Hello,

We sell building kits to schools and families and have them made under contract. For next year we want a robot kit: a tracked figure with a head and two arms, which a child of eight or over builds and then programs on a BBC micro:bit. We expect to sell 20,000 a year. It sits in the middle of our range, so cost matters, but it must survive being rebuilt all year. Electrical units may arrive closed and ready. The child builds the rest by hand, and no joint may need more than 50 N to make or undo.

It has to drive on smooth floors and tables at 0.2 m/s or more, turn on the spot and notice a wall 1 m ahead. The head should look at least 75° to each side, and the arms should swing. They carry nothing. On a 10° ramp it mustn't fall over in any pose.

It must join the pieces that our customers already own: holes of 8.1 mm on a 10 mm pitch, cross axles 7.8 mm over ribs of 2.2 mm, and module 1 gears. The micro:bit is 52 x 43 mm with a 1.27 mm edge connector. It must come out again, and its buttons, lamps and USB socket must be usable in the finished robot.

Schools already stock button-top 18650 cells, so please use those, at 7.4 V. One charge should last an hour's lesson, and the cells should charge from USB without taking the robot apart. A cell put in backwards must do no harm.

Ready to drive it may weigh 735 g. In every pose it must fit our storage bay, 300 mm high, 260 mm wide and 160 mm deep. It is used indoors, and must pass EN 71-1 and EN 62115, so the cells sit behind a cover that needs a tool.

Please tell us how you would build it.

Kind regards

## Design

### What has to be carried and moved

At 735 g the robot weighs 7.2 N. The drive case is a start on the 10° ramp. The arms carry only themselves, so the neck and shoulders are sized by arm weight. The hands of an eight-year-old set the joints: tight enough to drive a track, loose enough to pull apart.

### Main choices

| Question | Chosen | Alternative | Why it loses |
|---|---|---|---|
| Stance | Tracks rise at 45°; the robot stands on their two rear bends and a ball 77 mm ahead | Tracks flat on the floor | Turning on the spot scrubs a 71 mm run. At friction 0.8 that is 0.8 x 7.2 x 0.071 / 4 = 0.10 N m, or 0.023 N m at each drive wheel: over a third of its rating |
| Track gearing | Spur gears | Single-start worm | It locks when a child pushes the robot |
| Head and arms | One servo for all three | Three servos | Two more servos and leads, for independence that nobody asked for |
| Cells | Upright, side by side | Lying across the box | A cell with its contacts needs 71.4 mm; the box is 66 mm wide inside |

### Getting 9,500 rpm down to the floor

The track's outer radius on the bend is 26 mm, so 0.2 m/s needs 73 rpm. A size 130 motor turns at 9,500 rpm. Three stages of 10:34 give 39.3:1, and a 20-tooth gear turning a 40-tooth gear at a right angle makes it 78.6:1.

- **Torque:** 4 mN m at stall x 78.6 x 0.65 efficiency = 0.20 N m. I rate the drive at 0.06 N m.
- **Need:** speeding up at 1.1 m/s² on the ramp takes 0.8 + 1.25 N, or 0.027 N m per wheel.
- **Speed:** 121 rpm unloaded. At 0.06 N m it drops by about 30% to 85 rpm, which is 0.23 m/s.
- **Bearings:** the acetal drive axle turns straight in the ABS side frame. At 7.8 mm and 2 turns a second it slides at 0.05 m/s.
- **Structure:** at stall the 40-tooth gear pushes back with 0.2 / 0.020 = 10 N. The motor unit hangs on two pegs 20 mm apart, the upper one 50 mm from that force, so the lower one takes 10 x 50 / 20 = 25 N in shear. That is under 2 MPa even across the slit fingers. The teeth also push the unit off its pegs with 10 x tan 20° = 3.6 N, which pulls the lower one with 3.6 x 50 / 20 = 9 N; it holds about 5 N, plus friction from the shear. A third peg nearer the unit's foot, or a firmer hold, has to be worked out and tried at stall.

Each motor unit stands upright behind the control box. Each wheel has 42 teeth, and the track's inner ribs engage every second gap. Lugs beside the teeth keep the track on.

### One servo, three motions

The servo lies under the chest and turns the neck axle directly through ±90°. A 20-tooth gear on that axle meshes at right angles with two more, one on each shoulder axle. One arm rises as the other falls.

As an upper bound I take 40 g per arm, all of it 90 mm out, with both moments adding: 2 x 0.04 x 9.81 x 0.09 = 0.071 N m. The servo is rated at 0.08 N m and stalls at 0.22. Each shoulder gear then sees 3.5 N at its teeth. Each shoulder axle runs in two holes 20 mm apart, and the neck axle in two holes 40 mm apart. The shoulder axles end 0.4 mm short of the neck axle.

### A box between two frames

The cell bay with its walls is 42.2 mm wide, and a peg socket 9.6 mm deep on each side makes 61.4 mm. The next step of the kit's pitch is 70 mm, which becomes the box's width and the gap between the side frames.

The cells slide in from below, behind a hatch with a captive screw. At each plus contact two stops stand 3.65 mm into the bay. A cell's button passes between them, but a reversed cell's flat end doesn't reach the contact. A screwed cover hides the live contacts when the hood is off.

The micro:bit stands in an edge socket under a snap-on hood. Two tongues reach its buttons, the lamps shine through a thin floor, and a notch takes a USB plug up to 8.5 mm thick.

### Joints for small hands

Pegs are hollow and slit into four fingers, with a bead of 8.3 mm for the 8.1 mm hole. I estimate 6 N per finger, so a peg holds with about 4 x 6 x 0.2 = 5 N.

Cross sockets clear the axle by 0.05 mm, and their flanks carry the torque. Only a short neck grips, at an estimated 30 to 42 N. A socket that was tight over its whole length would grip much harder. The neck axle slides through two necks at once, and the outer hand rod goes over two axles, which would take up to 84 N. So in the servo coupling, the 20-tooth gears and the hand rods the neck grips only two of the axle's four tips, half as hard: 2 x 21 = 42 N.

### Pieces

At 20,000 robots a year, and with many pieces repeated in each, moulds suit nearly everything.

| Family | Material | Process | What it asks of the shape |
|---|---|---|---|
| Frames, rods, beams, cranks | ABS | injection moulding | draft from half height, core-outs between holes, slides for holes in the frame's plane |
| Box, head, motor and servo cases | ABS | injection moulding | walls of 1.5 to 2 mm, screw bosses, box and head seams with a tongue, motor units with dowels |
| Track wheels, 40- and 60-tooth gears, worms | ABS | injection moulding | thin webs; gears gated clear of the teeth |
| Pegs, axles, 20-tooth gears, gear train | acetal | injection moulding | slides for the slit pegs; axles parted along their ribs |
| Cable clips | PP | injection moulding | open jaws that flex |
| Tracks | TPE | injection moulding | one endless loop, stretched off its core |
| Cell contacts and bridge | 301 spring steel, 0.2 mm | stamping | barbs, or holes for heat-staked studs |
| Two circuit boards | FR4 | board making and reflow | clamped by the case screws |

Bought parts are the motors, servo, cells, micro:bit, two 40 kHz transducers for the eyes, the caster ball, switch, connectors, grommets, thermistor, threaded insert, pins and screws. All but one of the screws are one size, 2.2 x 9.5.

### Leads

Three round leads leave the front of the box for the motors and head, and three thin wires for the servo. They climb beside the box through clips. The head's lead bows out behind it, which gives slack for the half turn. Motor and sensor plugs are keyed differently.

### Building and service

The factory closes the motor units, servo unit, head and control box. The child builds each side with its motor, pegs the box, beams and chest to the right side, and closes with the left. Caster, wheels, tracks, arms and head follow, then the leads. The micro:bit and cells go in last and come out with the robot built.

### Check against the brief

| Target | Verdict |
|---|---|
| 0.2 m/s | Met at 7.4 V: 0.23 m/s at rated torque. To be tested with cells nearly flat |
| Turn on the spot | Met: the tracks are driven separately. With an estimated half of the weight dragged on the acetal ball at friction 0.3, each wheel needs 0.3 x 3.6 x 0.077 x 26 / 118 = 0.018 N m, under the rated 0.06 |
| Wall at 1 m | To be tested |
| Head 75° each way, arms swing | Met: ±90° |
| 10° ramp, any pose | Missed on the estimate: 16° at rest, but a start uphill at 1.1 m/s² takes arctan((1.7 + 1.1) / 9.66) = 16.2°. To be tested with the skid named below |
| Kit holes, axles, gears | Met, also by the spare holes of the bent rods and the left forearm: 8.1 mm, 10 mm apart. Axles are 7.8 mm over ribs of 2.2 mm, gears module 1. The bent rod's second hole sits 38° round the bend, because at 45° it would be 11.6 mm from the first. The forearm's foot puts the shield's axle 20 mm from the shank; 25 mm would space the holes at 12.5 mm |
| micro:bit usable and removable | Met for buttons, USB and removal; how clearly the lamps read through the hood is to be tested |
| One hour per charge | Met: 2.6 Ah lasts 1.3 h even at the fuse's 2 A |
| USB charging in the built robot | Missed for a straight plug: the port faces the left upper wheel, which must come off first. It must move to the box's front, in place of a spare round port; how it reaches that wall has to be worked out |
| Reversed cell harmless | Electrically met: the stops keep the circuit open. The button presses the minus spring further than usual; whether it keeps its shape is to be tested |
| Joints up to 50 N | Hubs to be tested: estimate 42 N for a single one, and 2 x 21 = 42 N where two necks slide at once. Missed by the upper wheels' pivot pins: about 88 N to pull out. The pins need a softer snap, to be worked out so that it still holds the wheels |
| 735 g | Estimate 630 g; to be weighed |
| 300 x 260 x 160 mm | Met: 258 high with the right arm raised, 227 wide, about 130 deep over the swing, without the skid |
| EN 71-1, EN 62115 | To be tested |
| Rebuilt all year | Not shown: how much grip the pegs and the hubs' necks keep over a year of rebuilding needs a cycling test |
| Middle price | Not costed: moulds, bought parts and assembly have to be priced before release |

Nothing stands behind the tracks, so a jump from full reverse to full ahead makes the robot rear; the software ramps the speed over 0.3 s, but a child's own program may not. A skid there must catch it; its reach, within the 160 - 130 = 30 mm of depth left, has to be worked out, and so has how the robot gets off it on the ramp: to clear the ramp's foot the skid must allow 10° of lean, and 10 + 10 = 20° is past the 16° at rest.

Two more weak spots stay open. The caster cup clears the floor by 4 mm, which rules out door sills; the buyer must say whether that matters. The tracks have no tensioner: a worn, stretched one must be tried at stall, and if it skips, the loop must be moulded shorter.

The model that follows doesn't yet have the skid, the moved charging port, the pivot pins' softer snap or the motor units' firmer hold. All four change moulded pieces, so I can't release it to the toolmaker until they are in.

design.py (build123d, millimetres) builds the pieces and their assembly, and ends with product, the parts list, where each made piece names the folder of its shop programs. Its other words: bodies: what moves as one, the first standing still; joins: how the copies of a body hold; joints: a tree, each at 0 in the pose drawn; stops: copies that meet at the end of a range; couples: gears, screws, belts and cables; rolls: how it runs on the floor; cables: drawn only; order: each copy with the way it comes from, and how far; show: about six seconds of the product at work; along: threaded on before the wire is fixed; yearly: how many are made in a year; spec: the ratings, loads, sizes and flows of such a product; drives: what moves each axis; tools: tool points with their payload. Part 1 of 3:

FILE: design.py
"""Tracked building-block robot with a micro:bit control box, an ultrasonic head and two geared arms."""

import math

from build123d import *


# ---- The building system
PITCH = 10                      # hole pitch, and the section of every rod
HALF = PITCH / 2
HOLE = 8.1                      # peg and bearing hole at its mouth
BEARING = HOLE + 0.1            # a hole that is cored from one side only
RING = 9.96                     # the tube round a hole
SKIN = 1                        # side wall of a rod
DRAFT, DEEP_DRAFT = 0.6, 1.2
GRIP, PIN_GRIP = 0.08, 0.04     # interference of a plug, and of a small pin
BITE, NIB = 0.2, 0.25           # interference of a bead or of crush ribs, twice a moulding's tolerance; radius of such a rib
PEG = HOLE + 0.02               # the root of a peg only centres it; its fingers grip
PEG_BORE, BEAD = 6.2, 0.4       # the hollow of a peg, and the land of its bead
PEG_NOSE, PEG_LEAD = 0.6, 20    # length and angle of its lead-in
PEG_LONG, PEG_SHORT, PEG_SLIT, FINGER = 19, 10, 1.8, 5
STIFF_FINGER = 3.2              # a long peg's fingers stand on a tube that gives, so they are shorter
SOCKET_DEEP, SOCKET_SHORT = 9.6, 5.4
LEAD = 0.4                      # lead-in chamfer
MOUTH = HOLE + 2 * LEAD         # a peg hole over its chamfer, in which the collar of a double peg stops
AXLE, RIB = 7.8, 2.2            # cross axle over its ribs, and one rib; acetal, it runs straight in the ABS holes at 0.05 m/s
CORE_BASE, CORE_TIP, CORE_DEEP = 3.2, 1.8, 3    # three-cornered core-outs between holes
CROSS_LAND = 3                  # a long cross bore guides over this length, and opens beyond it
CROSS_PLAY, CROSS_TIGHT = 0.05, 0.04    # a cross socket clears its axle, and is tight only in a short neck, so that a child can push it on
CROSS_GRIP, END_GRIP, CROSS_RAMP = 0.5, 0.9, 0.4    # length of that neck in a through bore and on an axle's end, and of its ramps
END_PLAY = 0.15                 # between a hub and the rod that it runs against; the axle's collars set it
AXLE_COLLAR = 1.5               # a round band on an axle: it passes the holes, and stops a hub

# ---- Kit gears: bevelled to both faces, so that they mesh on parallel shafts and at right angles
MODULE, PRESSURE, BACKLASH = 1, 20, 0.2
GEAR_WIDE, GEAR_LAND, GEAR_WEB, HUB_MOUTH = 8, 4, 2, 1.4
SMALL_WIDE, SMALL_LAND, SMALL_SUNK = 7, 3, 0.6
SMALL, MIDDLE, LARGE = 20, 40, 60
SMALL_DISH, MIDDLE_DISH, LARGE_DISH = 5.8, 14.2, 24.2   # the radius inside each rim
SMALL_PHASE, HUB_TURN = -3, 15  # a small gear's teeth, and a middle gear's peg holes, stand so far off the cross bore
SMALL_APEX = MODULE * SMALL / 2 + SMALL_LAND / 2    # from a small gear's middle to the axis of the small gear that crosses it
WORM_D, WORM_ROOT, WORM_LONG, WORM_TURNS = 22, 18, 27, 7
CRANK_D, CRANK_THICK, CRANK_BOSS = 26, 5.5, 2.85
BEND_REACH, BEND_R, BEND_HOLE, BEND_AT = 20, 14.5, 6, 38.35     # so many degrees round the bend, its hole is one pitch from the straight one
PIN_CROSS, PIN_ROUND, PIN_LIP, PIN_BORE, PIN_LEAD = 6, 10.3, 8.7, 5.4, 25
CANNON_GAP = 1.5                # inside a worm, between the end of its axle and the stub of its pin
FOREARM_LONG, FOREARM_FOOT, WRIST_SOCKET = 45, 20, 7    # these keep the forearm's holes on the pitch

# ---- Torso
FRAME_X = 40                    # middle of each side frame
FRAME_Z = 21                    # underside of the lower frames
LOWER_HOLES, UPPER_HOLES, FRAME_HOLES = 10, 5, 5
WAIST_Z = FRAME_Z + LOWER_HOLES * PITCH
NECK_Y, SHOULDER_Z = 10, WAIST_Z + UPPER_HOLES * PITCH - HALF
CHEST_Y, CHEST_Z = -20, SHOULDER_Z - 2 * PITCH
TRIM_X, TRIM_ANGLE = 20, 46
BEAMS = [(-10, WAIST_Z - HALF), (20, CHEST_Z)]      # y and z of the two cross beams
SIDE_ROD_Y, SIDE_ROD_Z = -30, FRAME_Z + 65
BASE_Y, NOSE_X = -40, 30        # front peg of each base rod, and the end holes of the front rod
NOSE_Y = BASE_Y - math.sqrt((2 * PITCH) ** 2 - (FRAME_X - NOSE_X) ** 2)
CLIP_HIGH, CLIP_REACH, CLIP_JAW, CLIP_GAP, CLIP_TURN = 9.8, 16, 1.5, 2.4, 40
BALL, CUP_D, CUP_LOW, CASTER_PLATE, CAP_PIN = 12.7, 16, 4, (30, 17, 4), 3

# ---- Arms
LEFT_DROP = 60                  # the shield arm hangs this far below level
ARM_X = FRAME_X + HALF + END_PLAY + CRANK_BOSS + CRANK_THICK + PITCH    # outer face of the shoulder rod
HAND_X = ARM_X + BEND_REACH
SHIELD_TURN = 26
SHOULDER_END = AXLE / 2 + 0.4   # from the neck axis to the end of a shoulder axle

# ---- Tracks
TRACK_X, TRACK_WIDE, TRACK_R = 59, 20, FRAME_Z + HALF
DRIVE_Y, DRIVE_Z = 20, FRAME_Z + HALF
IDLER_Y, IDLER_Z = SIDE_ROD_Y, DRIVE_Z + 5 * PITCH
TRACK_RUN = math.hypot(DRIVE_Y - IDLER_Y, IDLER_Z - DRIVE_Z)
WHEEL_TEETH, RUN_LINKS = 42, 11
LINK = TRACK_RUN / RUN_LINKS    # one cleat to the next: two teeth of the wheel
BAND_R, BAND = LINK * WHEEL_TEETH / 4 / math.pi, 2.2
WHEEL_TIP, WHEEL_ROOT = BAND_R - BAND / 2, 18.5
WHEEL_WIDE, TEETH_WIDE, DRUM_D, DRUM_WALL, FINS = 24, 11, 32.6, 1.6, 6
SPOKE_WIDE, SPOKE_PROUD, SPOKE_AT_RIM, SPOKE_AT_WEB = 5.6, 0.8, 1.4, 5.4
CLEAT_ROOT, CLEAT_TOP, CLEAT_RAMP, DRIVE_RIB, TRACK_SLOT = 2.6, 1.4, 4, 1.3, (3.4, 5.4)
GUIDE_LUG, LUG_LONG = 1.7, 3.4  # a lug hangs so deep beside the teeth, and spans the ends of two of them
FIN_CREST, FIN_FOOT, FIN_PEAK = WHEEL_TIP - 0.3, 16.7, 9.5      # a fin rises from its foot beside the teeth to the edge of the track, so the lugs pass through its valley

# ---- Case screws: one size, ISO 7049 2.2 x 9.5, with two diameters or more of full thread in a moulded boss
SCREW, SCREW_LONG, PILOT, PILOT_DEEP = 2.2, 9.5, 1.8, 8.6
SCREW_CLEAR, HEAD_ROOM, BOSS_D, TUBE_D, SEAT = 2.5, 4.8, 5.2, 7.2, 1.6

# ---- Control box; its own x is across, y up, z forward from the seam
BOX_WIDE, BOX_HIGH, BOX_CORNER, BOX_FRONT, BOX_REAR, BOX_WALL, BOX_EDGE = 70, 90, 5, 19.5, 20.5, 2, 2
BOX_Y, BOX_Z = -15 - BOX_REAR, SIDE_ROD_Z
HOOD_RISE = 7                   # the hood's joint climbs this much from the face to the seam
WELL_WIDE, WELL_DEEP, WELL_LOW, WINDOW_LOW = 21.4, 3, 10, 32
KEY_X, KEY_Y, KEY_D = 20.3, 21.4, 8
KEY_THICK, KEY_GAP, BUTTON_HIGH = 0.9, 0.35, 3.9    # a key's tongue, its clearance over the micro:bit's button, and that button
LATCH_X, LATCH_WIDE, LATCH_ROOT, LATCH_TIP, LATCH_THICK = -9, 6.4, 2.5, -5, 1.1
HOOK_WIDE, HOOK_LONG, BARB = 4.4, 1.8, 0.5
CATCH_Y, CATCH_WIDE, CATCH_Z = 11, 5.2, -9.7    # the hood's two spring arms
PORT_D, PORT_PITCH, PORT_Y, PORT_DEEP = 7.6, 15, -20, 9
PORTS = [((k - 1.5) * PORT_PITCH, PORT_Y) for k in range(4)] + [(-1.5 * PORT_PITCH, PORT_Y - PORT_PITCH)]
HEADER_Y, HEADER_COLUMNS, PIN_PITCH = -34.5, 8, 2.54
POWER_AT, POWER_D, POWER_TRAVEL = (1.5 * PORT_PITCH, PORT_Y - PORT_PITCH), 8.4, 1
CHARGE_Y, LAMP_Y, CHARGE_Z = -26.5, -15, 4.6
CHARGE_MOUTH = 1                # the charging socket's mouth lies so deep; a mated micro-B plug has 1.4 of bare shell
PLUG_D, PLUG_LONG, LEAD_D, WIRE_D, CELL_WIRE_D, CORE_D = 10, 17, 3.2, 1.3, 1.1, 0.8
PORT_KEY = (1.2, 0.7)           # the ribs in a port
SENSOR_KEYS, MOTOR_KEYS, MOTOR_PORTS = (90, 0), (90, 225), (1, 3)   # where they stand, so that a plug fits one way, and only its own kind of port
GROMMET_NECK, GROMMET_WALL, GROMMET_TAIL = 4.4, 2, 4
BOARD = 1.6
CARRIER_Z, CARRIER_WIDE, CARRIER_LOW, CARRIER_TOP = 6, 65.4, -42, 7.5
CARRIER_SCREWS = [(way * x, y) for way in (-1, 1) for x, y in ((28.8, -39.2), (27.5, -9))]
CELL_SOCKET, CELL_PLUG, CELL_POLES, CELL_SOCKET_Y = (11.25, 6.1, 2), (9, 6.5, 1.4), 1.5, 6.4    # Molex Pico-Lock, five poles, under the carrier; the y of its mouth
CARD_WIDE, CARD_HIGH, CARD_TOP, CARD_Z, CARD_IN = 52, 43, 42.4, 11.2, 7.6   # BBC micro:bit, 1.27 mm edge connector
EDGE_SOCKET = (CARD_WIDE + 3, 10, 7.4)
USB_Z, USB_BODY = CARD_Z - 1.35, 8.5            # the axis of its micro-B socket, and the thickest plug that the USB standard allows
NOTCH_Z = USB_Z - USB_BODY / 2 - 0.2

# ---- Cell bay: two button-top 18650 cells slide in from below, between the rear wall and a deck
CELL_D, CELL_CAN, CELL_NIB, CELL_X, CELL_Z = 18.4, 65, 1.4, 9.6, -9.5       # the can is 65 +-0.2 long, without its button
CELL_LONG = CELL_CAN + CELL_NIB
CELL_ROOM, CELL_STOP, STOP_ASIDE = 2.5, 0.25, 5.7   # at each end of a cell: room for its contact, its travel to two stops, and their place beside the contact
BAY_WIDE, BAY_DEEP, BAY_WALL, BAY_LOW = 38.8, 18.9, 1.7, BOX_WALL - BOX_HIGH / 2
BAY_TOP = BAY_LOW + CELL_LONG + 2 * CELL_ROOM
DECK, DECK_TOP, DECK_SCREWS, SLOT_BOSS = 2, BAY_TOP + 3.6, [(way * 23.4, 10.5) for way in (-1, 1)], 2.5
PROBE_AT, PROBE_D, PROBE_LONG = (0, -18), 2.4, 8.2
COVER_WIDE, COVER_WALL, CHANNEL_LOW = 33.2, 1.2, -12    # the cover over the contacts, and the end of the ribs that carry its walls on under the carrier
HATCH_WIDE, HATCH_THICK, HATCH_SLIDE, HATCH_SCREW_Z = 40.3, 1.9, 1.5, -17
CAPTIVE, CAPTIVE_LONG, CAPTIVE_THREAD, CAPTIVE_NECK = 2, 8, 3, 1.4      # the hatch's M2 screw
KEEPER, EAR_WIDE, INSERT = (1.7, 1), 5.6, (3, 4)    # the collar in the hatch that keeps it, the ear in which its thread rests when undone, and its insert
LEAF, LEAF_WIDE, LEAF_R, LEAF_ROOT, LEAF_TIP, LEAF_LEAN, LEAF_BACK = 0.2, 8, 1.2, 6.5, 2.5, 13.5, 35
LEAF_PROUD, LEAF_BARB = 1.6, 0.3    # a contact's solder tag above its slot, and the barbs that bite into the slot
BRIDGE_Z, BRIDGE_ROOT, BRIDGE_TAB, STUDS, STUD_D = -9.2, 2, (8.8, 3), (-2, 2), 1.6
TAP_Z, TAP_D, TAP_LONG = -2.6, 2, 12

# ---- Head; its own axes lie as those of the control box
HEAD_WIDE, HEAD_HIGH, HEAD_CORNER, HEAD_FRONT, HEAD_REAR, HEAD_WALL = 50, 30, 5, 9.5, 10, 2
MASK_WIDE, MASK_HIGH, MASK_PROUD, EYE_X, EYE_D, EYE_LONG, EYE_MOUTH = 45, 19, 5, 13, 16, 12, 13
COLLAR_Z = SHOULDER_Z + 35
HEAD_Y, HEAD_Z = NECK_Y - HALF, COLLAR_Z + GEAR_WIDE / 2 + HEAD_HIGH / 2
SENSOR_Z = HEAD_FRONT + MASK_PROUD - EYE_LONG       # face of the sensor board that carries the transducers
SENSOR_SIZE, HEAD_SCREWS, HEAD_LEAD = (45, 25), [(0, -6.5), (0, 6.5)], (0, 0)
HEAD_SOCKET, HEAD_PLUG, HEAD_POLES, HEAD_SOCKET_X = (6, 4.25, 2.9), (5, 5, 1.9), 1, -2.6     # JST SH, four poles, behind the sensor board; the x of its mouth
HEAD_PLUG_WAY = (5.3, 3.1)      # a slot across the grommet's hole, under its flange, passes the plug's housing

# ---- Motor unit, 39:1; its own x is rearward, y up along the shafts, z across the seam
FINE, PINION, WHEEL, SHIFT, FINE_LASH = 0.5, 10, 34, 0.3, 0.1
STAGE = FINE * (PINION + WHEEL) / 2
MOTOR_X = FRAME_X - HALF - (GEAR_WIDE + GEAR_LAND + MODULE * SMALL) / 2
MOTOR_Z = DRIVE_Z + (MODULE * MIDDLE + SMALL_LAND + SMALL_WIDE) / 2
CASE_FRONT, CASE_BACK, CASE_LOW, CASE_TOP, CASE_HALF, CASE_WALL = -23, 11.2, 0.3, 61.5, 11, 1.5
CASE_PEGS, CASE_SCREWS, CASE_DOWELS = (25, 45), [(4.8, 36), (-18.2, 7.8)], [(-17.5, 18.2), (-19, 59.4)]
HUB_D, OUTPUT_TEETH, OUTPUT_TOP, OUTPUT_SOCKET = 11, (4.5, 9), 9.8, 5.5
PINION_LONG, CLUSTER_NECK, WHEEL_LONG, LAY_Y, SHAFT, SHAFT_PLAY = 7, 3.4, 3, 3, 2, 0.15
CLUSTER_LONG, UPPER_Y = PINION_LONG + CLUSTER_NECK + WHEEL_LONG, 13     # the upper cluster stands on the bulkhead
PINION_HUB, PINION_FIT, SHAFT_RIBS = (6.4, 3), 0.02, 2.16       # the hub of the motor's pinion, its grip and the play under its teeth, and the shaft over its knurl
CAN_Y, CAN_LONG, CAN_D, CAN_FLAT, CAN_SHAFT = 32.5, 25, 20, 15, 9.5     # size 130 motor
TAG_X, TAG_Y, SUPPRESSOR = 7, 3, (2.2, 3.8)     # its two solder tags, and the capacitor between them

# ---- Servo unit; from the neck axis at the top of its lid. Only the front of the lid shows
SERVO_Z = CHEST_Z - HALF
SERVO_BODY, SERVO_NOSE, SERVO_TABS, SERVO_FOOT, SERVO_TAB_Z = (12.2, 23, 22.5), 6, 32.4, -37.2, 16
CUP_WIDE, CUP_FRONT, CUP_BACK, CUP_SCREWS = 16.2, -14.2, 24, [(-10.6, -3), (10.6, -3)]
SPLINE, SPLINE_TOP, TAB_HOLES, TAB_THICK = 4.8, -7.2, (-8.4, 19.4), 2
SERVO_OUTLET, SERVO_NOTCH_Y = (4.4, 1, 4), -9.8     # where the lead leaves the servo: wide, proud, and above its foot; and where it leaves the cup
FLANGE_D, FLANGE_THICK, FLANGE_Z = 12.2, 1.5, -2.4  # the coupling's flange, and its upper face under the lid
NECK_FOOT = SERVO_Z + SPLINE_TOP + 1


# ======================================================================== features

STAND = (Align.CENTER, Align.CENTER, Align.MIN)
UP, DOWN, EAST, WEST, NORTH, SOUTH = (0, 0, 1), (0, 0, -1), (1, 0, 0), (-1, 0, 0), (0, 1, 0), (0, -1, 0)
CUT = Mode.SUBTRACT


def stations(count):
    """The places of a row of holes about its middle."""
    return [(k - (count - 1) / 2) * PITCH for k in range(count)]


def polar(r, degrees):
    return r * math.cos(math.radians(degrees)), r * math.sin(math.radians(degrees))


def level(z, way=1):
    """A plane at height z that looks up or down; looking down, its y is reversed."""
    return Plane((0, 0, z), EAST, (0, 0, way))


def bores(points, way, d, deep, mode=CUT):
    """Plain round holes (or pins) that start at the points and run that way."""
    with Locations(*[Plane(p, z_dir=way) for p in points]):
        Cylinder(d / 2, deep, align=STAND, mode=mode)


def posts(points, way, d, high, mode=Mode.ADD, draft=DRAFT):
    """Drafted bosses (or cored holes) that narrow from d at the points."""
    with Locations(*[Plane(p, z_dir=way) for p in points]):
        Cone(d / 2, d / 2 - high * math.tan(math.radians(draft)), high, align=STAND, mode=mode)


def block(wide, long, z, high, corner=0, at=(0, 0), draft=DRAFT, mode=Mode.ADD):
    """A drafted pad or pocket that narrows from its rectangle at z; a negative height runs downward."""
    with BuildSketch(Plane((*at, z), EAST, UP if high > 0 else DOWN)) as outline:
        RectangleRounded(wide, long, corner) if corner else Rectangle(wide, long)
    extrude(outline.sketch, abs(high), taper=draft, mode=mode)


def sockets(points, way, deep=SOCKET_DEEP, d=HOLE):
    """Drafted peg holes with a chamfered mouth."""
    with BuildPart() as hole:
        with BuildSketch(Plane.XZ):
            Polygon((0, 0), (d / 2 + LEAD, 0), (d / 2, LEAD), (d / 2 - deep * math.tan(math.radians(DRAFT)), deep), (0, deep), align=None)
        revolve(axis=Axis.Z)
    with Locations(*[Plane(p, z_dir=way) for p in points]):
        add(hole.part, mode=CUT)


def peg_holes(points, thick=PITCH, d=HOLE):
    """Through holes along z, cored from both faces and narrowest in the middle."""
    for way in (1, -1):
        sockets([(x, y, way * thick / 2) for x, y in points], (0, 0, -way), thick / 2, d)


def peg_core(long, finger=FINGER):
    """The hollow of a peg, and the slits between its four fingers."""
    with BuildPart() as core:
        posts([(0, 0, long)], DOWN, PEG_BORE, long - 0.5)
        for wide, across in ((PEG_SLIT, PITCH), (PITCH, PEG_SLIT)):
            block(wide, across, long, -min(finger, long - 0.6))
    return core.part


def spigots(points, way, long, finger=FINGER):
    """Hollow pegs with a lead-in, slit into four fingers. The root centres the peg in the hole's mouth;
    the bead bends each finger in, so that it presses and the hole's wall is hardly stretched."""
    neck, bead = PEG / 2 - (long - 1.4) * math.tan(math.radians(DRAFT)), (HOLE + BITE) / 2
    nose, tip = long - PEG_NOSE, bead - PEG_NOSE * math.tan(math.radians(PEG_LEAD))
    with BuildPart() as pin:
        with BuildSketch(Plane.XZ):
            Polygon((0, 0), (PEG / 2, 0), (neck, long - 1.4), (bead, nose - BEAD), (bead, nose), (tip, long), (0, long), align=None)
        revolve(axis=Axis.Z)
        add(peg_core(long, finger), mode=CUT)
    with Locations(*[Plane(p, z_dir=way) for p in points]):
        add(pin.part)


def knurl(d, crest, ribs=6):
    """A round section with narrow ribs, which stand out of a pin or into a hole as far as the crest diameter."""
    out = crest > d
    with BuildSketch() as section:
        Circle(d / 2)
        with PolarLocations(crest / 2 + (-NIB if out else NIB), ribs):
            Circle(NIB, mode=Mode.ADD if out else CUT)
    return section.sketch


def cross(more):
    """The section of a socket, so much more than the cross axle."""
    with BuildSketch() as section:
        Rectangle(AXLE + 1, RIB + more)
        Rectangle(RIB + more, AXLE + 1)
        Circle((AXLE + more) / 2, mode=Mode.INTERSECT)
    return section.sketch


def cross_neck(plane, start, end, tips=4):
    """The neck of a socket between these depths, where the mould's two cores meet or its one core ends: it is tight across the arms' tips, and has a crush rib on each.
    Where two necks slide at once, each grips only two opposite tips, half as hard."""
    foot, wide, tight = NIB - BITE / 2 - CROSS_PLAY, (AXLE + CROSS_PLAY) / 2, (AXLE - CROSS_TIGHT) / 2
    with BuildPart() as rib:
        with BuildSketch(Plane.XZ):
            Polygon((0, start - CROSS_RAMP), (foot, start - CROSS_RAMP), (NIB, start), (NIB, end), (foot, end + CROSS_RAMP), (0, end + CROSS_RAMP), align=None)
        revolve(axis=Axis.Z)
    with BuildPart() as neck:
        with BuildSketch(Plane.XZ):
            Polygon((wide + CROSS_PLAY, start - CROSS_RAMP), (tight, start), (tight, end), (wide + CROSS_PLAY, end + CROSS_RAMP), align=None)
        revolve(axis=Axis.Z)
        if tips == 2:
            Box(RIB + 1, 2 * AXLE, 4 * PITCH, mode=CUT)
        with PolarLocations((AXLE - BITE) / 2 + NIB, tips):
            add(rib.part)
    with Locations(plane):
        add(neck.part)


def cross_socket(plane, deep):
    """A cross socket that takes an axle, with a lead-in at its mouth."""
    extrude(plane * cross(CROSS_PLAY), deep, mode=CUT)
    with Locations(plane):
        Cone(AXLE / 2 - 0.5, 0.5, 1.2, align=STAND, mode=CUT)


def blind_cross(plane, deep, tips=4):
    """A cross socket whose neck stands on its floor, and grips the axle behind its chamfer."""
    cross_socket(plane, deep)
    cross_neck(plane, deep - LEAD - END_GRIP, deep, tips)


def cross_bore(plane, long):
    """A cross socket right through a hub; past its land it is cored from the far end, with draft."""
    cross_socket(plane, CROSS_LAND)
    wider = 2 * (long - CROSS_LAND) * math.tan(math.radians(DEEP_DRAFT))
    loft([plane.offset(CROSS_LAND) * cross(CROSS_PLAY), plane.offset(long) * cross(CROSS_PLAY + wider)], ruled=True, mode=CUT)
    cross_neck(plane, CROSS_LAND - CROSS_GRIP, CROSS_LAND)


def sunk_cross(x, y, thick, mouth, turn=0, tips=4):
    """A cross bore along z, sunk in a round mouth on each side."""
    for way in (1, -1):
        posts([(x, y, way * thick / 2)], (0, 0, -way), HOLE + 0.2, mouth, CUT, 4)
    extrude(Location((x, y, -thick / 2), turn) * cross(CROSS_PLAY), thick, mode=CUT)
    cross_neck(Location((x, y), turn), -CROSS_GRIP / 2, CROSS_GRIP / 2, tips)


def core_outs(gaps, thick):
    """A pair of three-cornered pockets in both faces at each gap (x, y, direction of the row)."""
    with BuildSketch() as corners:
        for x, y, angle in gaps:
            with Locations(Location((x, y), angle), Location((x, y), angle + 180)):
                Polygon((0, CORE_TIP), (CORE_BASE / 2, HALF - SKIN), (-CORE_BASE / 2, HALF - SKIN), align=None)
    deep = min(CORE_DEEP, thick / 2 - 0.7)
    with BuildPart() as pockets:
        extrude(Pos(0, 0, -thick / 2) * corners.sketch, deep, taper=2)
    add([pockets.part, pockets.part.mirror(Plane.XY)], mode=CUT)


def cross_station(x, y, angle):
    """Where a hole runs across a rod that lies at this angle, both faces are cored out, so that its tube shows."""
    with BuildPart() as pocket:
        for way in (1, -1):
            block(PITCH + 2, PITCH - 2 * SKIN, way * HALF, -way * CORE_DEEP)
        for way in (1, -1):
            posts([(-PITCH, 0, 0), (PITCH, 0, 0)], (0, 0, way), PITCH + 0.5, HALF, CUT, 2)
        Cylinder(RING / 2, PITCH, rotation=(90, 0, 0), mode=CUT)
    add(Location((x, y), angle) * pocket.part, mode=CUT)


def tooth_ring(count, root, tip, half_angles, phase=0):
    """A toothed outline; each flank is an arc through root, middle and tip at these half angles."""
    radii, edges = (root, (root + tip) / 2, tip), []
    for k in range(count):
        at = phase + k * 360 / count
        rise = [polar(r, at - a) for r, a in zip(radii, half_angles)]
        fall = [polar(r, at + a) for r, a in zip(radii, half_angles)][::-1]
        onward = polar(root, at + 360 / count - half_angles[0])
        edges += [Edge.make_three_point_arc(*rise), Edge.make_line(rise[2], fall[0]), Edge.make_three_point_arc(*fall), Edge.make_line(fall[2], onward)]
    return Face(Wire(edges))


def involute(count, module, backlash, shift=0):
    """Root radius, tip radius and the three half angles of an involute tooth."""
    pitch, slope = module * count / 2, math.radians(PRESSURE)
    base, root, tip = pitch * math.cos(slope), pitch + (shift - 1.25) * module, pitch + (shift + 1) * module
    unwound = lambda r: math.tan(a := math.acos(min(base / r, 1))) - a
    thick = module * (math.pi / 2 + 2 * shift * math.tan(slope)) - backlash / 2
    return root, tip, [math.degrees(thick / 2 / pitch + unwound(pitch) - unwound(r)) for r in (root, (root + tip) / 2, tip)]


# ======================================================================== rods and frames

def rod(count, thick=PITCH, square=False):
    """The end holes of a square rod have a cross bore in their middle, which grips an axle."""
    row = [(x, 0) for x in stations(count)]
    with BuildPart() as part:
        with BuildSketch():
            Rectangle(count * PITCH, PITCH) if square else SlotOverall(count * PITCH, PITCH)
        extrude(amount=thick / 2, both=True, taper=DRAFT)
        peg_holes(row[1:-1] if square else row, thick)
        for x, y in (row[0], row[-1]) if square else ():
            sunk_cross(x, y, thick, 2.5, tips=2)
        core_outs([(x, 0, 0) for x in stations(count - 1)], thick)
    return part.part


def make_short_rod():
    return rod(3)


def make_long_rod():
    return rod(7)


def make_flat_rod():
    return rod(7, thick=HALF)


def make_hand_rod():
    return rod(5, square=True)


def make_dual_rod():
    """The cross hole takes a peg from one side; its other half is a light push fit on an axle."""
    with BuildPart() as part:
        with BuildSketch():
            SlotOverall(3 * PITCH, PITCH)
        extrude(amount=HALF, both=True, taper=DRAFT)
        peg_holes([(-PITCH, 0), (PITCH, 0)])
        cross_station(0, 0, 0)
        sockets([(0, -HALF, 0)], NORTH, SOCKET_SHORT)
        posts([(0, HALF, 0)], SOUTH, AXLE + 0.02, PITCH - SOCKET_SHORT, CUT)
    return part.part


def make_cross_beam():
    """Ties the side frames together, behind the control box and behind the neck."""
    reach = FRAME_X - HALF
    with BuildPart() as part:
        for way in (1, -1):
            block(2 * reach, PITCH, 0, way * HALF)
        peg_holes([(x, 0) for x in stations(5)])
        core_outs([(x, 0, 0) for x in stations(4)], PITCH)
        for way in (1, -1):
            sockets([(way * reach, 0, 0)], (-way, 0, 0))
    return part.part


def frame_blank(wide, high):
    for way in (1, -1):
        block(wide, high, 0, way * HALF)
    for way in (1, -1):
        block(wide - 2 * PITCH + 0.1, high - 2 * PITCH + 0.1, way * HALF, -way * HALF, mode=CUT)


def side_frame(count):
    """Sockets in the two upper corners, pegs under the two lower ones."""
    across, along = stations(FRAME_HOLES), stations(count)
    side, top = across[-1], along[-1]
    holes = [(x, y) for x in (-side, side) for y in along[:-1]] + [(x, y) for x in across[1:-1] for y in (-top, top)]
    gaps = [(x, y, 90) for x in (-side, side) for y in stations(count - 1)[:-1]]
    gaps += [(x, -top, 0) for x in stations(FRAME_HOLES - 1)] + [(x, top, 0) for x in stations(FRAME_HOLES - 3)]
    with BuildPart() as part:
        frame_blank(FRAME_HOLES * PITCH, count * PITCH)
        peg_holes(holes)
        core_outs(gaps, PITCH)
        sockets([(x, top + HALF, 0) for x in (-side, side)], SOUTH)
        spigots([(x, -top - HALF + 0.1, 0) for x in (-side, side)], SOUTH, PITCH - 1)
    return part.part


def make_lower_frame():
    return side_frame(LOWER_HOLES)


def make_upper_frame():
    return side_frame(UPPER_HOLES)


def make_neck_frame():
    """Carries the neck axle in its upper and lower bars and a shoulder axle in each side."""
    row = stations(FRAME_HOLES)
    side = row[-1]
    with BuildPart() as part:
        frame_blank(FRAME_HOLES * PITCH, FRAME_HOLES * PITCH)
        peg_holes([(x, y) for x in (-side, side) for y in (-PITCH, PITCH)])
        for way in (1, -1):
            cross_station(way * side, 0, 90)
            posts([(way * (side + HALF), 0, 0)], (-way, 0, 0), BEARING, PITCH + 0.1, CUT)
            posts([(x, way * (side + HALF), 0) for x in row[1:-1]], (0, -way, 0), BEARING, PITCH + 0.1, CUT)
            sockets([(x, way * (side + HALF), 0) for x in (-side, side)], (0, -way, 0))
    return part.part


def make_chest_beam():
    """Two rows wide: the front row takes the trim, the rear row carries the servo."""
    reach = FRAME_X - HALF
    with BuildPart() as part:
        for way in (1, -1):
            block(2 * reach, 2 * PITCH, 0, way * HALF, at=(0, HALF))
        peg_holes([(x, PITCH) for x in stations(7)] + [(x, 0) for x in stations(3)])
        for way in (1, -1):
            for x in stations(6):
                posts([(x, HALF, way * HALF)], (0, 0, -way), 3, HALF - 0.7 if abs(x) < PITCH else 2, CUT)
        sockets([(x, -HALF, 0) for x in (-TRIM_X, TRIM_X)], NORTH)
        for way in (1, -1):
            sockets([(way * reach, 0, 0)], (-way, 0, 0))
        add(chest_recess(), mode=CUT)
    return part.part


def chest_recess():
    """Shows the tube of the middle hole from the front."""
    with BuildPart() as recess:
        with BuildSketch(Plane((0, -HALF, 0), EAST, NORTH)):
            Rectangle(PITCH - 0.4, PITCH - 2 * SKIN)
        extrude(amount=CORE_DEEP, taper=DRAFT)
        Cylinder(RING / 2 - 0.05, PITCH, mode=CUT)
    return recess.part


RADIAL = (*polar(1, 90 + BEND_AT), 0)       # into the bend, through its hole


def on_arc(degrees, r=BEND_R):
    return Vector(BEND_REACH - BEND_R, BEND_R) + Vector(*polar(r, degrees - 90))


def bent_blank():
    """A quarter turn: its peg points to -x from the origin, its socket opens toward +y."""
    straight, lean = BEND_REACH - BEND_R, HALF * math.tan(math.radians(DRAFT))
    with BuildPart() as part:
        with BuildSketch(Plane.YZ) as section:
            Polygon((HALF, 0), (HALF - lean, HALF), (lean - HALF, HALF), (-HALF, 0), (lean - HALF, -HALF), (HALF - lean, -HALF), align=None)
        extrude(amount=straight)
        revolve(Pos(straight, 0) * section.sketch, Axis((straight, BEND_R, 0), UP), 90)
        extrude(Pos(BEND_REACH, BEND_R) * Rot(0, 0, 90) * section.sketch, straight)
        peg_holes([(HALF, 0), (on_arc(BEND_AT).X, on_arc(BEND_AT).Y)])
        core_outs([(on_arc(69).X, on_arc(69).Y, 69)], PITCH)
        between = on_arc(BEND_AT / 2 - 1, BEND_R + 2.75)    # between the two holes only the outside of the bend has room for a core
        for way in (1, -1):
            posts([(between.X, between.Y, way * HALF)], (0, 0, -way), 2.2, CORE_DEEP, CUT, 2)
        sockets([(BEND_REACH, BEND_REACH, 0)], SOUTH, SOCKET_SHORT)
        posts([(BEND_REACH, BEND_REACH, 0)], SOUTH, HALF, SOCKET_DEEP, CUT)
        spigots([(0.1, 0, 0)], WEST, HALF)
    return part.part


def make_bent_rod():
    with BuildPart() as part:
        add(bent_blank())
        bores([on_arc(BEND_AT, BEND_R + HALF + 1)], RADIAL, BEND_HOLE, PITCH + 3)
    return part.part


def make_forearm():
    """An angled rod that carries the shield: two peg sockets in its shank, and a cross socket in its foot."""
    corner, step = FOREARM_LONG - HALF, FOREARM_FOOT / 2
    with BuildPart() as part:
        with BuildSketch():
            with Locations(((corner - PITCH) / 2, 0)):
                SlotCenterToCenter(corner + PITCH, PITCH)
            with Locations((corner, (FOREARM_FOOT + HALF) / 2)):
                Rectangle(PITCH, FOREARM_FOOT + HALF)
        extrude(amount=HALF, both=True, taper=DRAFT)
        peg_holes([(0, 0), (corner, step), *[(corner - k * step, 0) for k in range(3)]])
        core_outs([(corner - step / 2, 0, 0), (corner - 1.5 * step, 0, 0), (corner, step / 2, 90), (corner, 1.5 * step, 90)], PITCH)
        sockets([(x, -HALF, 0) for x in (-PITCH, PITCH)], NORTH, SOCKET_SHORT + 2)
        blind_cross(Plane((FOREARM_LONG, FOREARM_FOOT, 0), UP, WEST), WRIST_SOCKET)
    return part.part


def clip(high):
    """A peg under a block with two jaws; the leads run through them beside the peg's axis."""
    jaw_low, inner = high - HALF, HALF - CLIP_JAW
    with BuildPart() as part:
        with BuildSketch():
            Circle(HALF)
            with Locations((HALF / 2, 0)):
                Rectangle(HALF, PITCH)
        extrude(amount=high, taper=DRAFT)
        with BuildSketch(level(jaw_low)):
            with Locations((CLIP_REACH / 2 + 1, 0)):
                RectangleRounded(CLIP_REACH - 2, PITCH - 0.3, 3)
        extrude(amount=HALF, taper=DRAFT)
        block(CLIP_REACH - HALF - CLIP_JAW, 2 * inner, high, -HALF, 1.5, ((CLIP_REACH + HALF - CLIP_JAW) / 2 + 0.05, 0), mode=CUT)
        block(4, CLIP_GAP, high, -HALF, at=(CLIP_REACH - 1, 0), mode=CUT)
        spigots([(0, 0, 0)], DOWN, HALF - 0.1)
        posts([(0, 0, high)], DOWN, HOLE - 0.2, high - 1.5, CUT)
    return part.part


def make_cable_clip():
    return clip(CLIP_HIGH)


def make_low_clip():
    return clip(HALF)


# ======================================================================== pegs and axles

def peg(long, finger=FINGER):
    """Along x. Its collar lies in the chamfers of the two holes, so that half of it stands in each."""
    crest = MOUTH / 2 - 0.08
    with BuildPart() as part:
        with BuildSketch():
            Polygon((-LEAD, 0), (LEAD, 0), (LEAD, crest - LEAD + 0.05), (0.05, crest), (-0.05, crest), (-LEAD, crest - LEAD + 0.05), align=None)
        revolve(axis=Axis.X)
        for way in (EAST, WEST):
            spigots([(0, 0, 0)], way, long / 2, finger)
    return part.part


def make_long_peg():
    return peg(PEG_LONG, STIFF_FINGER)


def make_short_peg():
    return peg(PEG_SHORT)


def axle_ribs(start, end):
    """A length of cross axle along x, with a lead-in at both ends."""
    with BuildPart() as ribs:
        with BuildSketch():
            Polygon((start, 0), (end, 0), (end, AXLE / 2 - LEAD), (end - LEAD, AXLE / 2), (start + LEAD, AXLE / 2), (start, AXLE / 2 - LEAD), align=None)
        revolve(axis=Axis.X)
        with BuildSketch(Plane.YZ.offset(start)):
            Rectangle(AXLE + 1, RIB)
            Rectangle(RIB, AXLE + 1)
        extrude(amount=end - start, mode=Mode.INTERSECT)
    return ribs.part


def collared_axle(long, *collars):
    """A cross axle with a round collar that starts at each of these places."""
    with BuildPart() as part:
        add(axle_ribs(0, long))
        bores([(x, 0, 0) for x in collars], EAST, AXLE, AXLE_COLLAR, Mode.ADD)
    return part.part


def make_axle_15():
    return axle_ribs(0, 15)


def make_axle_35():
    """The gear stops at one collar and the wheel at the other, with the frame and its end play between them."""
    return collared_axle(35, GEAR_WIDE - HUB_MOUTH, GEAR_WIDE + PITCH + END_PLAY - AXLE_COLLAR)


def make_axle_60():
    """The chest gear stops at one collar and the crank at the other, which keeps its end clear of the neck axle."""
    return collared_axle(60, SMALL_APEX + SMALL_WIDE / 2 - SMALL_SUNK - SHOULDER_END, FRAME_X + HALF + END_PLAY - AXLE_COLLAR - SHOULDER_END)


def make_axle_70():
    """Its foot bottoms in the servo's coupling, and the gear under the head stops at its collar."""
    return collared_axle(70, COLLAR_Z - GEAR_WIDE / 2 + HUB_MOUTH - AXLE_COLLAR - NECK_FOOT)


def make_plain_axle():
    return axle_ribs(0, 60)


def make_pivot_pin():
    """A cross stub toward -x; toward +x a split journal whose lip snaps through a rod.
    The lip of each half is an arc of the journal's size, set outward: it fades at the slit, and all of it passes the hole as the half bends in."""
    r, land, tip = AXLE / 2, PIN_ROUND + 0.3, PIN_ROUND + 1.2
    with BuildPart() as lip:
        with BuildSketch():
            Polygon((PIN_ROUND, 0), (tip, 0), (tip, r - (tip - land) * math.tan(math.radians(PIN_LEAD))), (land, r), (PIN_ROUND, r), align=None)
        revolve(axis=Axis.X)
    with BuildPart() as part:
        bores([(0, 0, 0)], EAST, AXLE, PIN_ROUND, Mode.ADD)
        with Locations(*[(0, way * (PIN_LIP - AXLE) / 2) for way in (1, -1)]):
            add(lip.part)
        add(axle_ribs(-PIN_CROSS, 1))
        posts([(tip, 0, 0)], WEST, PIN_BORE, PIN_ROUND - 0.3, CUT)
        with BuildSketch():
            with Locations((tip, 0)):
                SlotOverall(15, 1.3)
        extrude(amount=HALF, both=True, mode=CUT)
    return part.part


def make_crank():
    """A dished disc with a cross bore and two pegs; its boss runs against the side frame."""
    web = 1.6
    with BuildPart() as rim:
        posts([(0, 0, CRANK_THICK)], DOWN, CRANK_D, CRANK_THICK + CRANK_BOSS, draft=DEEP_DRAFT)
    with BuildPart() as part:
        Cylinder(CRANK_D / 2 + 1, CRANK_THICK, align=STAND)
        posts([(0, 0, CRANK_THICK)], DOWN, CRANK_D - 3.2, CRANK_THICK - web, CUT)
        posts([(0, 0, 0)], DOWN, PITCH + 0.4, CRANK_BOSS)
        posts([(0, 0, web)], UP, PITCH + 2.4, CRANK_THICK - web)
        posts([(x, 0, web) for x in (-PITCH, PITCH)], UP, PEG + 0.3, CRANK_THICK - web)
        add(rim.part, mode=Mode.INTERSECT)
        spigots([(x, 0, CRANK_THICK) for x in (-PITCH, PITCH)], UP, HALF - 0.1)
        posts([(x, 0, 0) for x in (-PITCH, PITCH)], UP, 4.2, CRANK_THICK - 1, CUT)
        cross_bore(level(-CRANK_BOSS), CRANK_THICK + CRANK_BOSS)
    return part.part


# ======================================================================== gears, worm, wheel, track, caster

def toothed_rim(count, face_root, face_tip, face_thin, bore, phase=0, wide=GEAR_WIDE, straight=GEAR_LAND):
    """Module 1 teeth over the middle land, drawn in toward each face."""
    root, tip, angles = involute(count, MODULE, BACKLASH)
    land, face = tooth_ring(count, root, tip, angles, phase), tooth_ring(count, face_root, face_tip, [a * face_thin for a in angles], phase)
    levels = ((-wide / 2, face), (-straight / 2, land), (straight / 2, land), (wide / 2, face))
    with BuildPart() as rim:
        loft([Pos(0, 0, z) * section for z, section in levels], ruled=True)
        Cylinder(bore, wide, mode=CUT)
    return rim.part


def gear_dish(rim, tubes):
    """The middle of a gear: a web, with a tube at each of these places."""
    deep = (GEAR_WIDE - GEAR_WEB) / 2
    Cylinder(rim + 1.3, GEAR_WIDE)
    for way in (1, -1):
        posts([(0, 0, way * GEAR_WIDE / 2)], (0, 0, -way), 2 * rim, deep, CUT, DEEP_DRAFT)
        posts([(x, y, way * GEAR_WEB / 2) for x, y in tubes], (0, 0, way), PITCH + 0.5, deep, draft=DEEP_DRAFT)


def make_small_gear():
    dish = SMALL_DISH
    with BuildPart() as part:
        Cylinder(dish + 0.7, SMALL_WIDE)
        with BuildSketch(mode=Mode.PRIVATE) as pockets:
            Circle(dish)
            Rectangle(PITCH + 3, RIB + 1.8, mode=CUT)
            Rectangle(RIB + 1.8, PITCH + 3, mode=CUT)
        for z in (1, -SMALL_WIDE / 2):
            extrude(Pos(0, 0, z) * pockets.sketch, SMALL_WIDE / 2 - 1, mode=CUT)
        for way in (1, -1):
            bores([(0, 0, way * SMALL_WIDE / 2)], (0, 0, -way), 2 * dish, SMALL_SUNK)
        cross_socket(level(-SMALL_WIDE / 2 + SMALL_SUNK), SMALL_WIDE)
        cross_neck(level(0), -CROSS_GRIP / 2, CROSS_GRIP / 2, tips=2)
        add(toothed_rim(SMALL, 7, 8.7, 1, dish + 0.4, SMALL_PHASE, SMALL_WIDE, SMALL_LAND))
    return part.part


def make_middle_gear():
    dish, holes = MIDDLE_DISH, [polar(PITCH, a - HUB_TURN) for a in range(0, 360, 90)]
    with BuildPart() as part:
        gear_dish(dish, [(0, 0), *holes])
        peg_holes(holes, GEAR_WIDE)
        sunk_cross(0, 0, GEAR_WIDE, HUB_MOUTH)
        add(toothed_rim(MIDDLE, 15.7, 16.8, 0.7, dish + 1))
    return part.part


def make_large_gear():
    dish, holes = LARGE_DISH, [polar(2 * PITCH, a) for a in (0, 90, 270)]
    crossed, fluted, small = [polar(2 * PITCH, a) for a in (45, 180)], polar(2 * PITCH, 225), [polar(2 * PITCH + 1, a) for a in (135, 315)]
    with BuildPart() as part:
        gear_dish(dish, [(0, 0), *holes, *crossed, fluted])
        peg_holes([*holes, fluted], GEAR_WIDE)
        bores([(x, y, -GEAR_WIDE / 2) for x, y in small], UP, 4, GEAR_WIDE)
        with Locations(fluted):
            with PolarLocations(HOLE / 2, 8):
                Box(1.4, 0.9, GEAR_WEB)
        sunk_cross(0, 0, GEAR_WIDE, HUB_MOUTH, HUB_TURN)
        for x, y in crossed:
            sunk_cross(x, y, GEAR_WIDE, HUB_MOUTH, -SHIELD_TURN)
        add(toothed_rim(LARGE, 25.7, 26.8, 0.7, dish + 1))
    return part.part


def make_worm():
    """Single start, module 1, along x; cored from both ends between four spokes. Its neck grips the ends of an axle and of a pivot pin."""
    lead, deep, flank = math.pi * MODULE, (WORM_D - WORM_ROOT) / 2, math.tan(math.radians(PRESSURE))
    along = Plane((0, 0, 0), NORTH, EAST)
    with BuildSketch(Plane.XZ) as groove:
        Polygon(*[(WORM_ROOT / 2 + r, way * (0.4 + r * flank)) for r, way in ((0, -1), (deep + 0.3, -1), (deep + 0.3, 1), (0, 1))], align=None)
    one_turn = Solid.sweep(groove.sketch.face(), Wire([Edge.make_helix(lead, lead, WORM_D / 2)]), is_frenet=True)
    with BuildPart() as part:
        with Locations(along * Rot(0, 0, 20)):
            Cylinder(WORM_D / 2, WORM_LONG, align=STAND)
        for k in range(WORM_TURNS):
            add(along * Pos(0, 0, (WORM_LONG - WORM_TURNS * lead) / 2 + k * lead) * Rot(0, 0, 180) * one_turn, mode=CUT)
        with BuildSketch() as slots:
            Circle(7)
            Circle(5.5, mode=CUT)
            Rectangle(WORM_D, 1.6, rotation=45, mode=CUT)
            Rectangle(1.6, WORM_D, rotation=45, mode=CUT)
        for end in (along, Plane((WORM_LONG, 0, 0), NORTH, WEST)):
            for slot in slots.sketch.faces():
                extrude(end * slot, WORM_LONG / 2 - 1, taper=DRAFT, mode=CUT)
        cross_socket(along, WORM_LONG)
        cross_neck(along, WORM_LONG - PIN_CROSS - CANNON_GAP - LEAD - END_GRIP, WORM_LONG - PIN_CROSS + LEAD + END_GRIP)
    return part.part


WHEEL_BOSS = TRACK_X - FRAME_X - HALF - END_PLAY


def fin_valley(way):
    """The room between the teeth and a fin's peak, at one end of the wheel."""
    with BuildPart() as valley:
        with BuildSketch(Plane.XZ):
            Polygon(*[(r, way * z) for r, z in ((FIN_FOOT, TEETH_WIDE / 2), (WHEEL_TIP, TEETH_WIDE / 2), (WHEEL_TIP, FIN_PEAK))][::way], align=None)
        extrude(amount=0.8, both=True)
    return valley.part


def wheel_fin(end, inner):
    """Carries the edges of the track, in line with a tooth."""
    with BuildPart() as fin:
        for way in (1, -1):
            block(FIN_CREST - inner - 0.1, 1.5, 0, way * end, at=((FIN_CREST + inner + 0.1) / 2, 0))
        fillet([e for e in fin.edges().filter_by(Axis.Y) if abs(e.center().Z) > end - 0.1 and e.center().X > DRUM_D / 2], end - FIN_PEAK)
        add([fin_valley(1), fin_valley(-1)], mode=CUT)
    return fin.part


def wheel_spoke(low, high, outer, wall=0.0):
    """A broad rib inside the drum, sloping from the web to the rim; with a wall, the hollow that is cored into it from behind."""
    inner, tip = DRUM_D / 2 - DRUM_WALL, WHEEL_WIDE / 2 + SPOKE_PROUD
    with BuildPart() as spoke:
        for z in (low, high):
            face = inner - SPOKE_AT_WEB + (SPOKE_AT_WEB - SPOKE_AT_RIM) * z / tip + wall
            with BuildSketch(level(z)):
                with Locations(((face + outer - 0.02 * z) / 2, 0)):
                    Rectangle(outer - 0.02 * z - face, SPOKE_WIDE - 2 * wall - 0.04 * z)
        loft(ruled=True)
    return spoke.part


def make_track_wheel():
    """A toothed drum with fins at both ends and a deep ribbed hub; the boss toward -z runs against the frame."""
    end, inner = WHEEL_WIDE / 2, DRUM_D / 2 - DRUM_WALL
    fin, spoke, hollow = wheel_fin(end, inner), wheel_spoke(0.5, end + SPOKE_PROUD, inner + 1.2), wheel_spoke(-1.1, end - 3.5, inner - 0.4, 1.4)
    with BuildPart() as part:
        root, tip = (tooth_ring(WHEEL_TEETH, WHEEL_ROOT - less, WHEEL_TIP - less, [a - 3 * less for a in (2.3, 1.8, 1)]) for less in (0, 0.08))
        loft([Pos(0, 0, -TEETH_WIDE / 2) * tip, root, Pos(0, 0, TEETH_WIDE / 2) * tip], ruled=True)
        for way in (1, -1):
            posts([(0, 0, 0)], (0, 0, way), DRUM_D + 0.5, end, draft=DEEP_DRAFT)
        with PolarLocations(0, FINS):
            add(fin)
        for way in (1, -1):
            posts([(0, 0, way * end)], (0, 0, -way), 2 * inner, end - 1, CUT, DEEP_DRAFT)
        with PolarLocations(0, FINS):
            add(spoke)
            add(hollow, mode=CUT)
        posts([(0, 0, 0)], DOWN, PITCH + 1.2, WHEEL_BOSS, draft=DEEP_DRAFT)
        posts([(0, 0, 0)], UP, PITCH + 1.2, 3, draft=DEEP_DRAFT)
        cross_bore(level(-WHEEL_BOSS), WHEEL_BOSS + 3)
    return part.part


def link_places():
    """Where each link lies on the track's middle line: x outward, y along the track."""
    bend, places = math.pi * BAND_R, []
    for k in range(2 * RUN_LINKS + WHEEL_TEETH // 2):
        back, s = divmod(k * LINK + 1e-6, TRACK_RUN + bend)
        if s < TRACK_RUN:
            place = Pos(s - TRACK_RUN / 2, 0) * Rot(0, 0, -90)
        else:
            place = Pos(TRACK_RUN / 2, 0) * Rot(0, 0, math.degrees((s - TRACK_RUN) / BAND_R) - 90)
        places.append(Rot(0, 0, 180 * back) * place * Pos(BAND_R, 0))
    return places


def track_slots():
    with BuildPart() as slots:
        with Locations(*[place * Pos(0, LINK / 2) for place in link_places()]):
            Box(2 * BAND, *TRACK_SLOT)
    return slots.part

def make_track():
    """An endless band with cleats outside, drive ribs and guide lugs inside, and a slot between cleats."""
    edge, crest, band = TRACK_WIDE / 2, TRACK_R - BAND_R, BAND / 2
    guide = TEETH_WIDE / 2 + 0.4
    with BuildPart() as link:
        with BuildSketch(Plane.XZ):
            Polygon((0, -edge), (band + 1.4, -edge), (crest, CLEAT_RAMP - edge), (crest, edge - CLEAT_RAMP), (band + 1.4, edge), (0, edge), align=None)
        extrude(amount=CLEAT_ROOT, both=True)
        with BuildSketch():
            Polygon((0, -CLEAT_ROOT / 2), (crest, -CLEAT_TOP / 2), (crest, CLEAT_TOP / 2), (0, CLEAT_ROOT / 2), align=None)
        extrude(amount=edge, both=True, mode=Mode.INTERSECT)
        with BuildSketch():
            Polygon((0, 1), (-band - DRIVE_RIB, 0.45), (-band - DRIVE_RIB, -0.45), (0, -1), align=None)
        extrude(amount=guide, both=True)
        with BuildSketch(Plane.XZ):
            Polygon((0, guide), (0, edge - 1.4), (-band, edge - 1.4), (-band - GUIDE_LUG, guide + 1.1), (-band - GUIDE_LUG, guide), align=None)
            mirror(about=Plane.XZ)
        extrude(amount=LUG_LONG / 2, both=True)
    with BuildPart() as part:
        with BuildSketch():
            SlotCenterToCenter(TRACK_RUN, 2 * BAND_R + BAND)
            SlotCenterToCenter(TRACK_RUN, 2 * BAND_R - BAND, mode=CUT)
        extrude(amount=edge, both=True)
        add(track_slots(), mode=CUT)
        with Locations(*link_places()):
            add(link.part)
    return part.part


BALL_ROOM, CAP_PINS = BALL + 0.3, 11
CASTER_TOP = FRAME_Z - HALF         # underside of the front rod
PLATE_Z = CASTER_TOP - 2 - CASTER_PLATE[2]


def make_caster_cup():
    """The ball drops in from above and shows below the lip; z = 0 is the floor."""
    long, wide, thick = CASTER_PLATE
    with BuildPart() as part:
        with BuildSketch(level(PLATE_Z + thick, -1)):
            SlotOverall(long, wide)
        extrude(amount=thick, taper=DRAFT)
        posts([(0, 0, PLATE_Z)], DOWN, CUP_D, PLATE_Z - CUP_LOW)
        fillet(part.edges().group_by(Axis.Z)[0], 0.8)
        with Locations((0, 0, BALL / 2)):
            Sphere(BALL_ROOM / 2, mode=CUT)
        posts([(0, 0, PLATE_Z + thick)], DOWN, BALL_ROOM + 0.2, PLATE_Z + thick - BALL / 2, CUT)
        bores([(x, 0, PLATE_Z + thick) for x in (-CAP_PINS, CAP_PINS)], DOWN, CAP_PIN, 3)
    return part.part


def make_caster_cap():
    """Closes the cup with two ribbed pins, bears on the ball and pegs into the front rod."""
    low = PLATE_Z + CASTER_PLATE[2]
    with BuildPart() as part:
        with BuildSketch(level(low)):
            SlotOverall(3 * PITCH - 1, PITCH - 1)
            Rectangle(14, 14)
        extrude(amount=CASTER_TOP - low)
        spigots([(x, 0, CASTER_TOP) for x in stations(3)], UP, HALF)
        for x in (-CAP_PINS, CAP_PINS):
            extrude(Pos(x, 0, low) * knurl(CAP_PIN + PIN_GRIP, CAP_PIN + BITE), -2.8)
        bores([(0, 0, low)], DOWN, 5, low - BALL, Mode.ADD)
    return part.part


def make_caster_ball():
    with BuildPart() as part:
        Sphere(BALL / 2)
    return part.part


# ======================================================================== shells and screws

def shell(wide, high, corner, deep, wall, edge):
    """An open tray that rises from the seam at z = 0; a negative depth runs downward."""
    way = 1 if deep > 0 else -1
    with BuildPart() as tray:
        block(wide, high, 0, deep, corner)
        fillet(tray.edges().group_by(Axis.Z)[-(way > 0)], edge)
        block(wide - 2 * wall, high - 2 * wall, 0, deep - way * wall, corner - wall, mode=CUT)
    add(tray.part)


def seam_lip(wide, high, corner, wall):
    """The tongue on a rear shell that locates the front one."""
    with BuildSketch() as ring:
        RectangleRounded(wide - wall - 0.1, high - wall - 0.1, corner - wall / 2)
        RectangleRounded(wide - 2 * wall, high - 2 * wall, corner - wall, mode=CUT)
    extrude(ring.sketch, 1.4)


def seam_rebate(wide, high, corner, wall):
    block(wide - wall + 0.1, high - wall + 0.1, 0, 1.5, corner - wall / 2, mode=CUT)


def screw_bosses(points, root, tip, deep=PILOT_DEEP):
    """Bosses from the floor at z = root to z = tip, with pilot holes."""
    way = 1 if tip > root else -1
    posts([(x, y, root) for x, y in points], (0, 0, way), BOSS_D, abs(tip - root))
    posts([(x, y, tip) for x, y in points], (0, 0, -way), PILOT, deep, CUT)


def screw_tubes(points, outside, tip, wall):
    """Tubes from the outer face to z = tip, in which the screws' heads sink to a seat."""
    way, long = (1 if tip > outside else -1), abs(tip - outside)
    wider = 2 * long * math.tan(math.radians(DRAFT))
    posts([(x, y, outside + way * wall) for x, y in points], (0, 0, way), TUBE_D + wider, long - wall)
    posts([(x, y, outside) for x, y in points], (0, 0, way), HEAD_ROOM + wider, long - SEAT, CUT)
    bores([(x, y, tip) for x, y in points], (0, 0, -way), SCREW_CLEAR, SEAT)


def make_screw():
    with BuildPart() as part:
        with BuildSketch(Plane.XZ):
            Polygon((0, -SCREW_LONG), (0.2, -SCREW_LONG), (SCREW / 2, 1.76 - SCREW_LONG), (SCREW / 2, 0), (2.1, 0), (2.1, 1.06), (1.4, 1.83), (0, 1.83), align=None)
        revolve(axis=Axis.Z)
        with Locations((0, 0, 1.83)):
            Box(2.2, 0.5, 1.8, mode=CUT)
            Box(0.5, 2.2, 1.8, mode=CUT)
    return part.part


def make_lead_grommet():
    """Moulded on a lead, it takes the pull off the solder joints; z = 0 is the outside of the wall."""
    neck, bore = GROMMET_NECK / 2, LEAD_D / 2
    with BuildPart() as part:
        with BuildSketch(Plane.XZ):
            Polygon((bore, GROMMET_TAIL), (neck - 0.2, GROMMET_TAIL), (neck + 0.2, 1), (neck + 1, 1), (neck + 1, 0), (neck, 0), (neck, -GROMMET_WALL),
                    (neck + 0.5, -GROMMET_WALL), (neck - 0.1, -GROMMET_WALL - 1.6), (bore, -GROMMET_WALL - 1.6), align=None)
        revolve(axis=Axis.Z)
    return part.part


# ======================================================================== control box

BOX_OUTLINE = (BOX_WIDE, BOX_HIGH, BOX_CORNER)
BOX_INSIDE = BOX_FRONT - BOX_WALL
CARRIER_FACE = CARRIER_Z + BOARD
ROWS = (BOX_Y - SIDE_ROD_Y, BOX_Y - SIDE_ROD_Y - PITCH)     # the two rows of sockets in the rear shell
TOP_SOCKETS = [(way * x, z) for way in (-1, 1) for x, z in ((20, ROWS[0]), (20, ROWS[1]), (10, ROWS[1]))]
SIDE_SOCKETS = [(y, z) for y in (-30, -20, 20, 30) for z in ROWS]
SIDE_CORES = [(y, sum(ROWS) / 2) for y in (-25, 25)]
PIN_POCKET = (IDLER_Z - BOX_Z, ROWS[0])
LEAF_PLACES = [Pos(x, BAY_TOP, DECK + SLOT_BOSS + LEAF_PROUD) * Rot(0, 0, 180) for x in (-CELL_X, CELL_X)]     # minus, plus
LATCH_UNDER, HOOK_X = BOX_HIGH / 2 - LATCH_THICK, LATCH_X + (LATCH_WIDE - HOOK_WIDE) / 2
INSERT_Y = BAY_LOW + CELL_ROOM      # where the hatch's ear bears on the insert


def hood_joint(way):
    return Plane((0, way * 0.1, BOX_FRONT), EAST, (0, BOX_FRONT, HOOD_RISE))


def front_part(way):
    """The front shell above (1) or below (-1) the hood's sloping joint."""
    with BuildPart() as part:
        shell(*BOX_OUTLINE, BOX_FRONT, BOX_WALL, BOX_EDGE)
        seam_rebate(*BOX_OUTLINE, BOX_WALL)
        split(bisect_by=hood_joint(way), keep=Keep.TOP if way > 0 else Keep.BOTTOM)
    return part.part


def charge_openings(beyond=0.0):
    """The micro-USB charging port and its lamp, in the left wall; a straight plug goes in once the left idler is pulled off its pin."""
    with BuildPart() as openings:
        with BuildSketch(Plane((BOX_WIDE / 2 + beyond, 0, CHARGE_Z), NORTH, EAST)):
            with Locations((CHARGE_Y, 0)):
                RectangleRounded(8.6, 3.4, 1)
            with Locations((LAMP_Y, 0)):
                Circle(1.6)
        extrude(amount=-BOX_WALL - 0.3 - beyond)
    return openings.part


def port_keys(x, y, angles, low, high, more=0.0, mode=Mode.ADD):
    """The ribs of a round port at these angles, or, so much larger, the grooves of its plug."""
    with BuildPart() as key:
        block(2 * PORT_KEY[1] + more, PORT_KEY[0] + more, low, high, at=(PORT_D / 2, 0))
    with Locations(*[Location((x, y), angle) for angle in angles]):
        add(key.part, mode=mode)
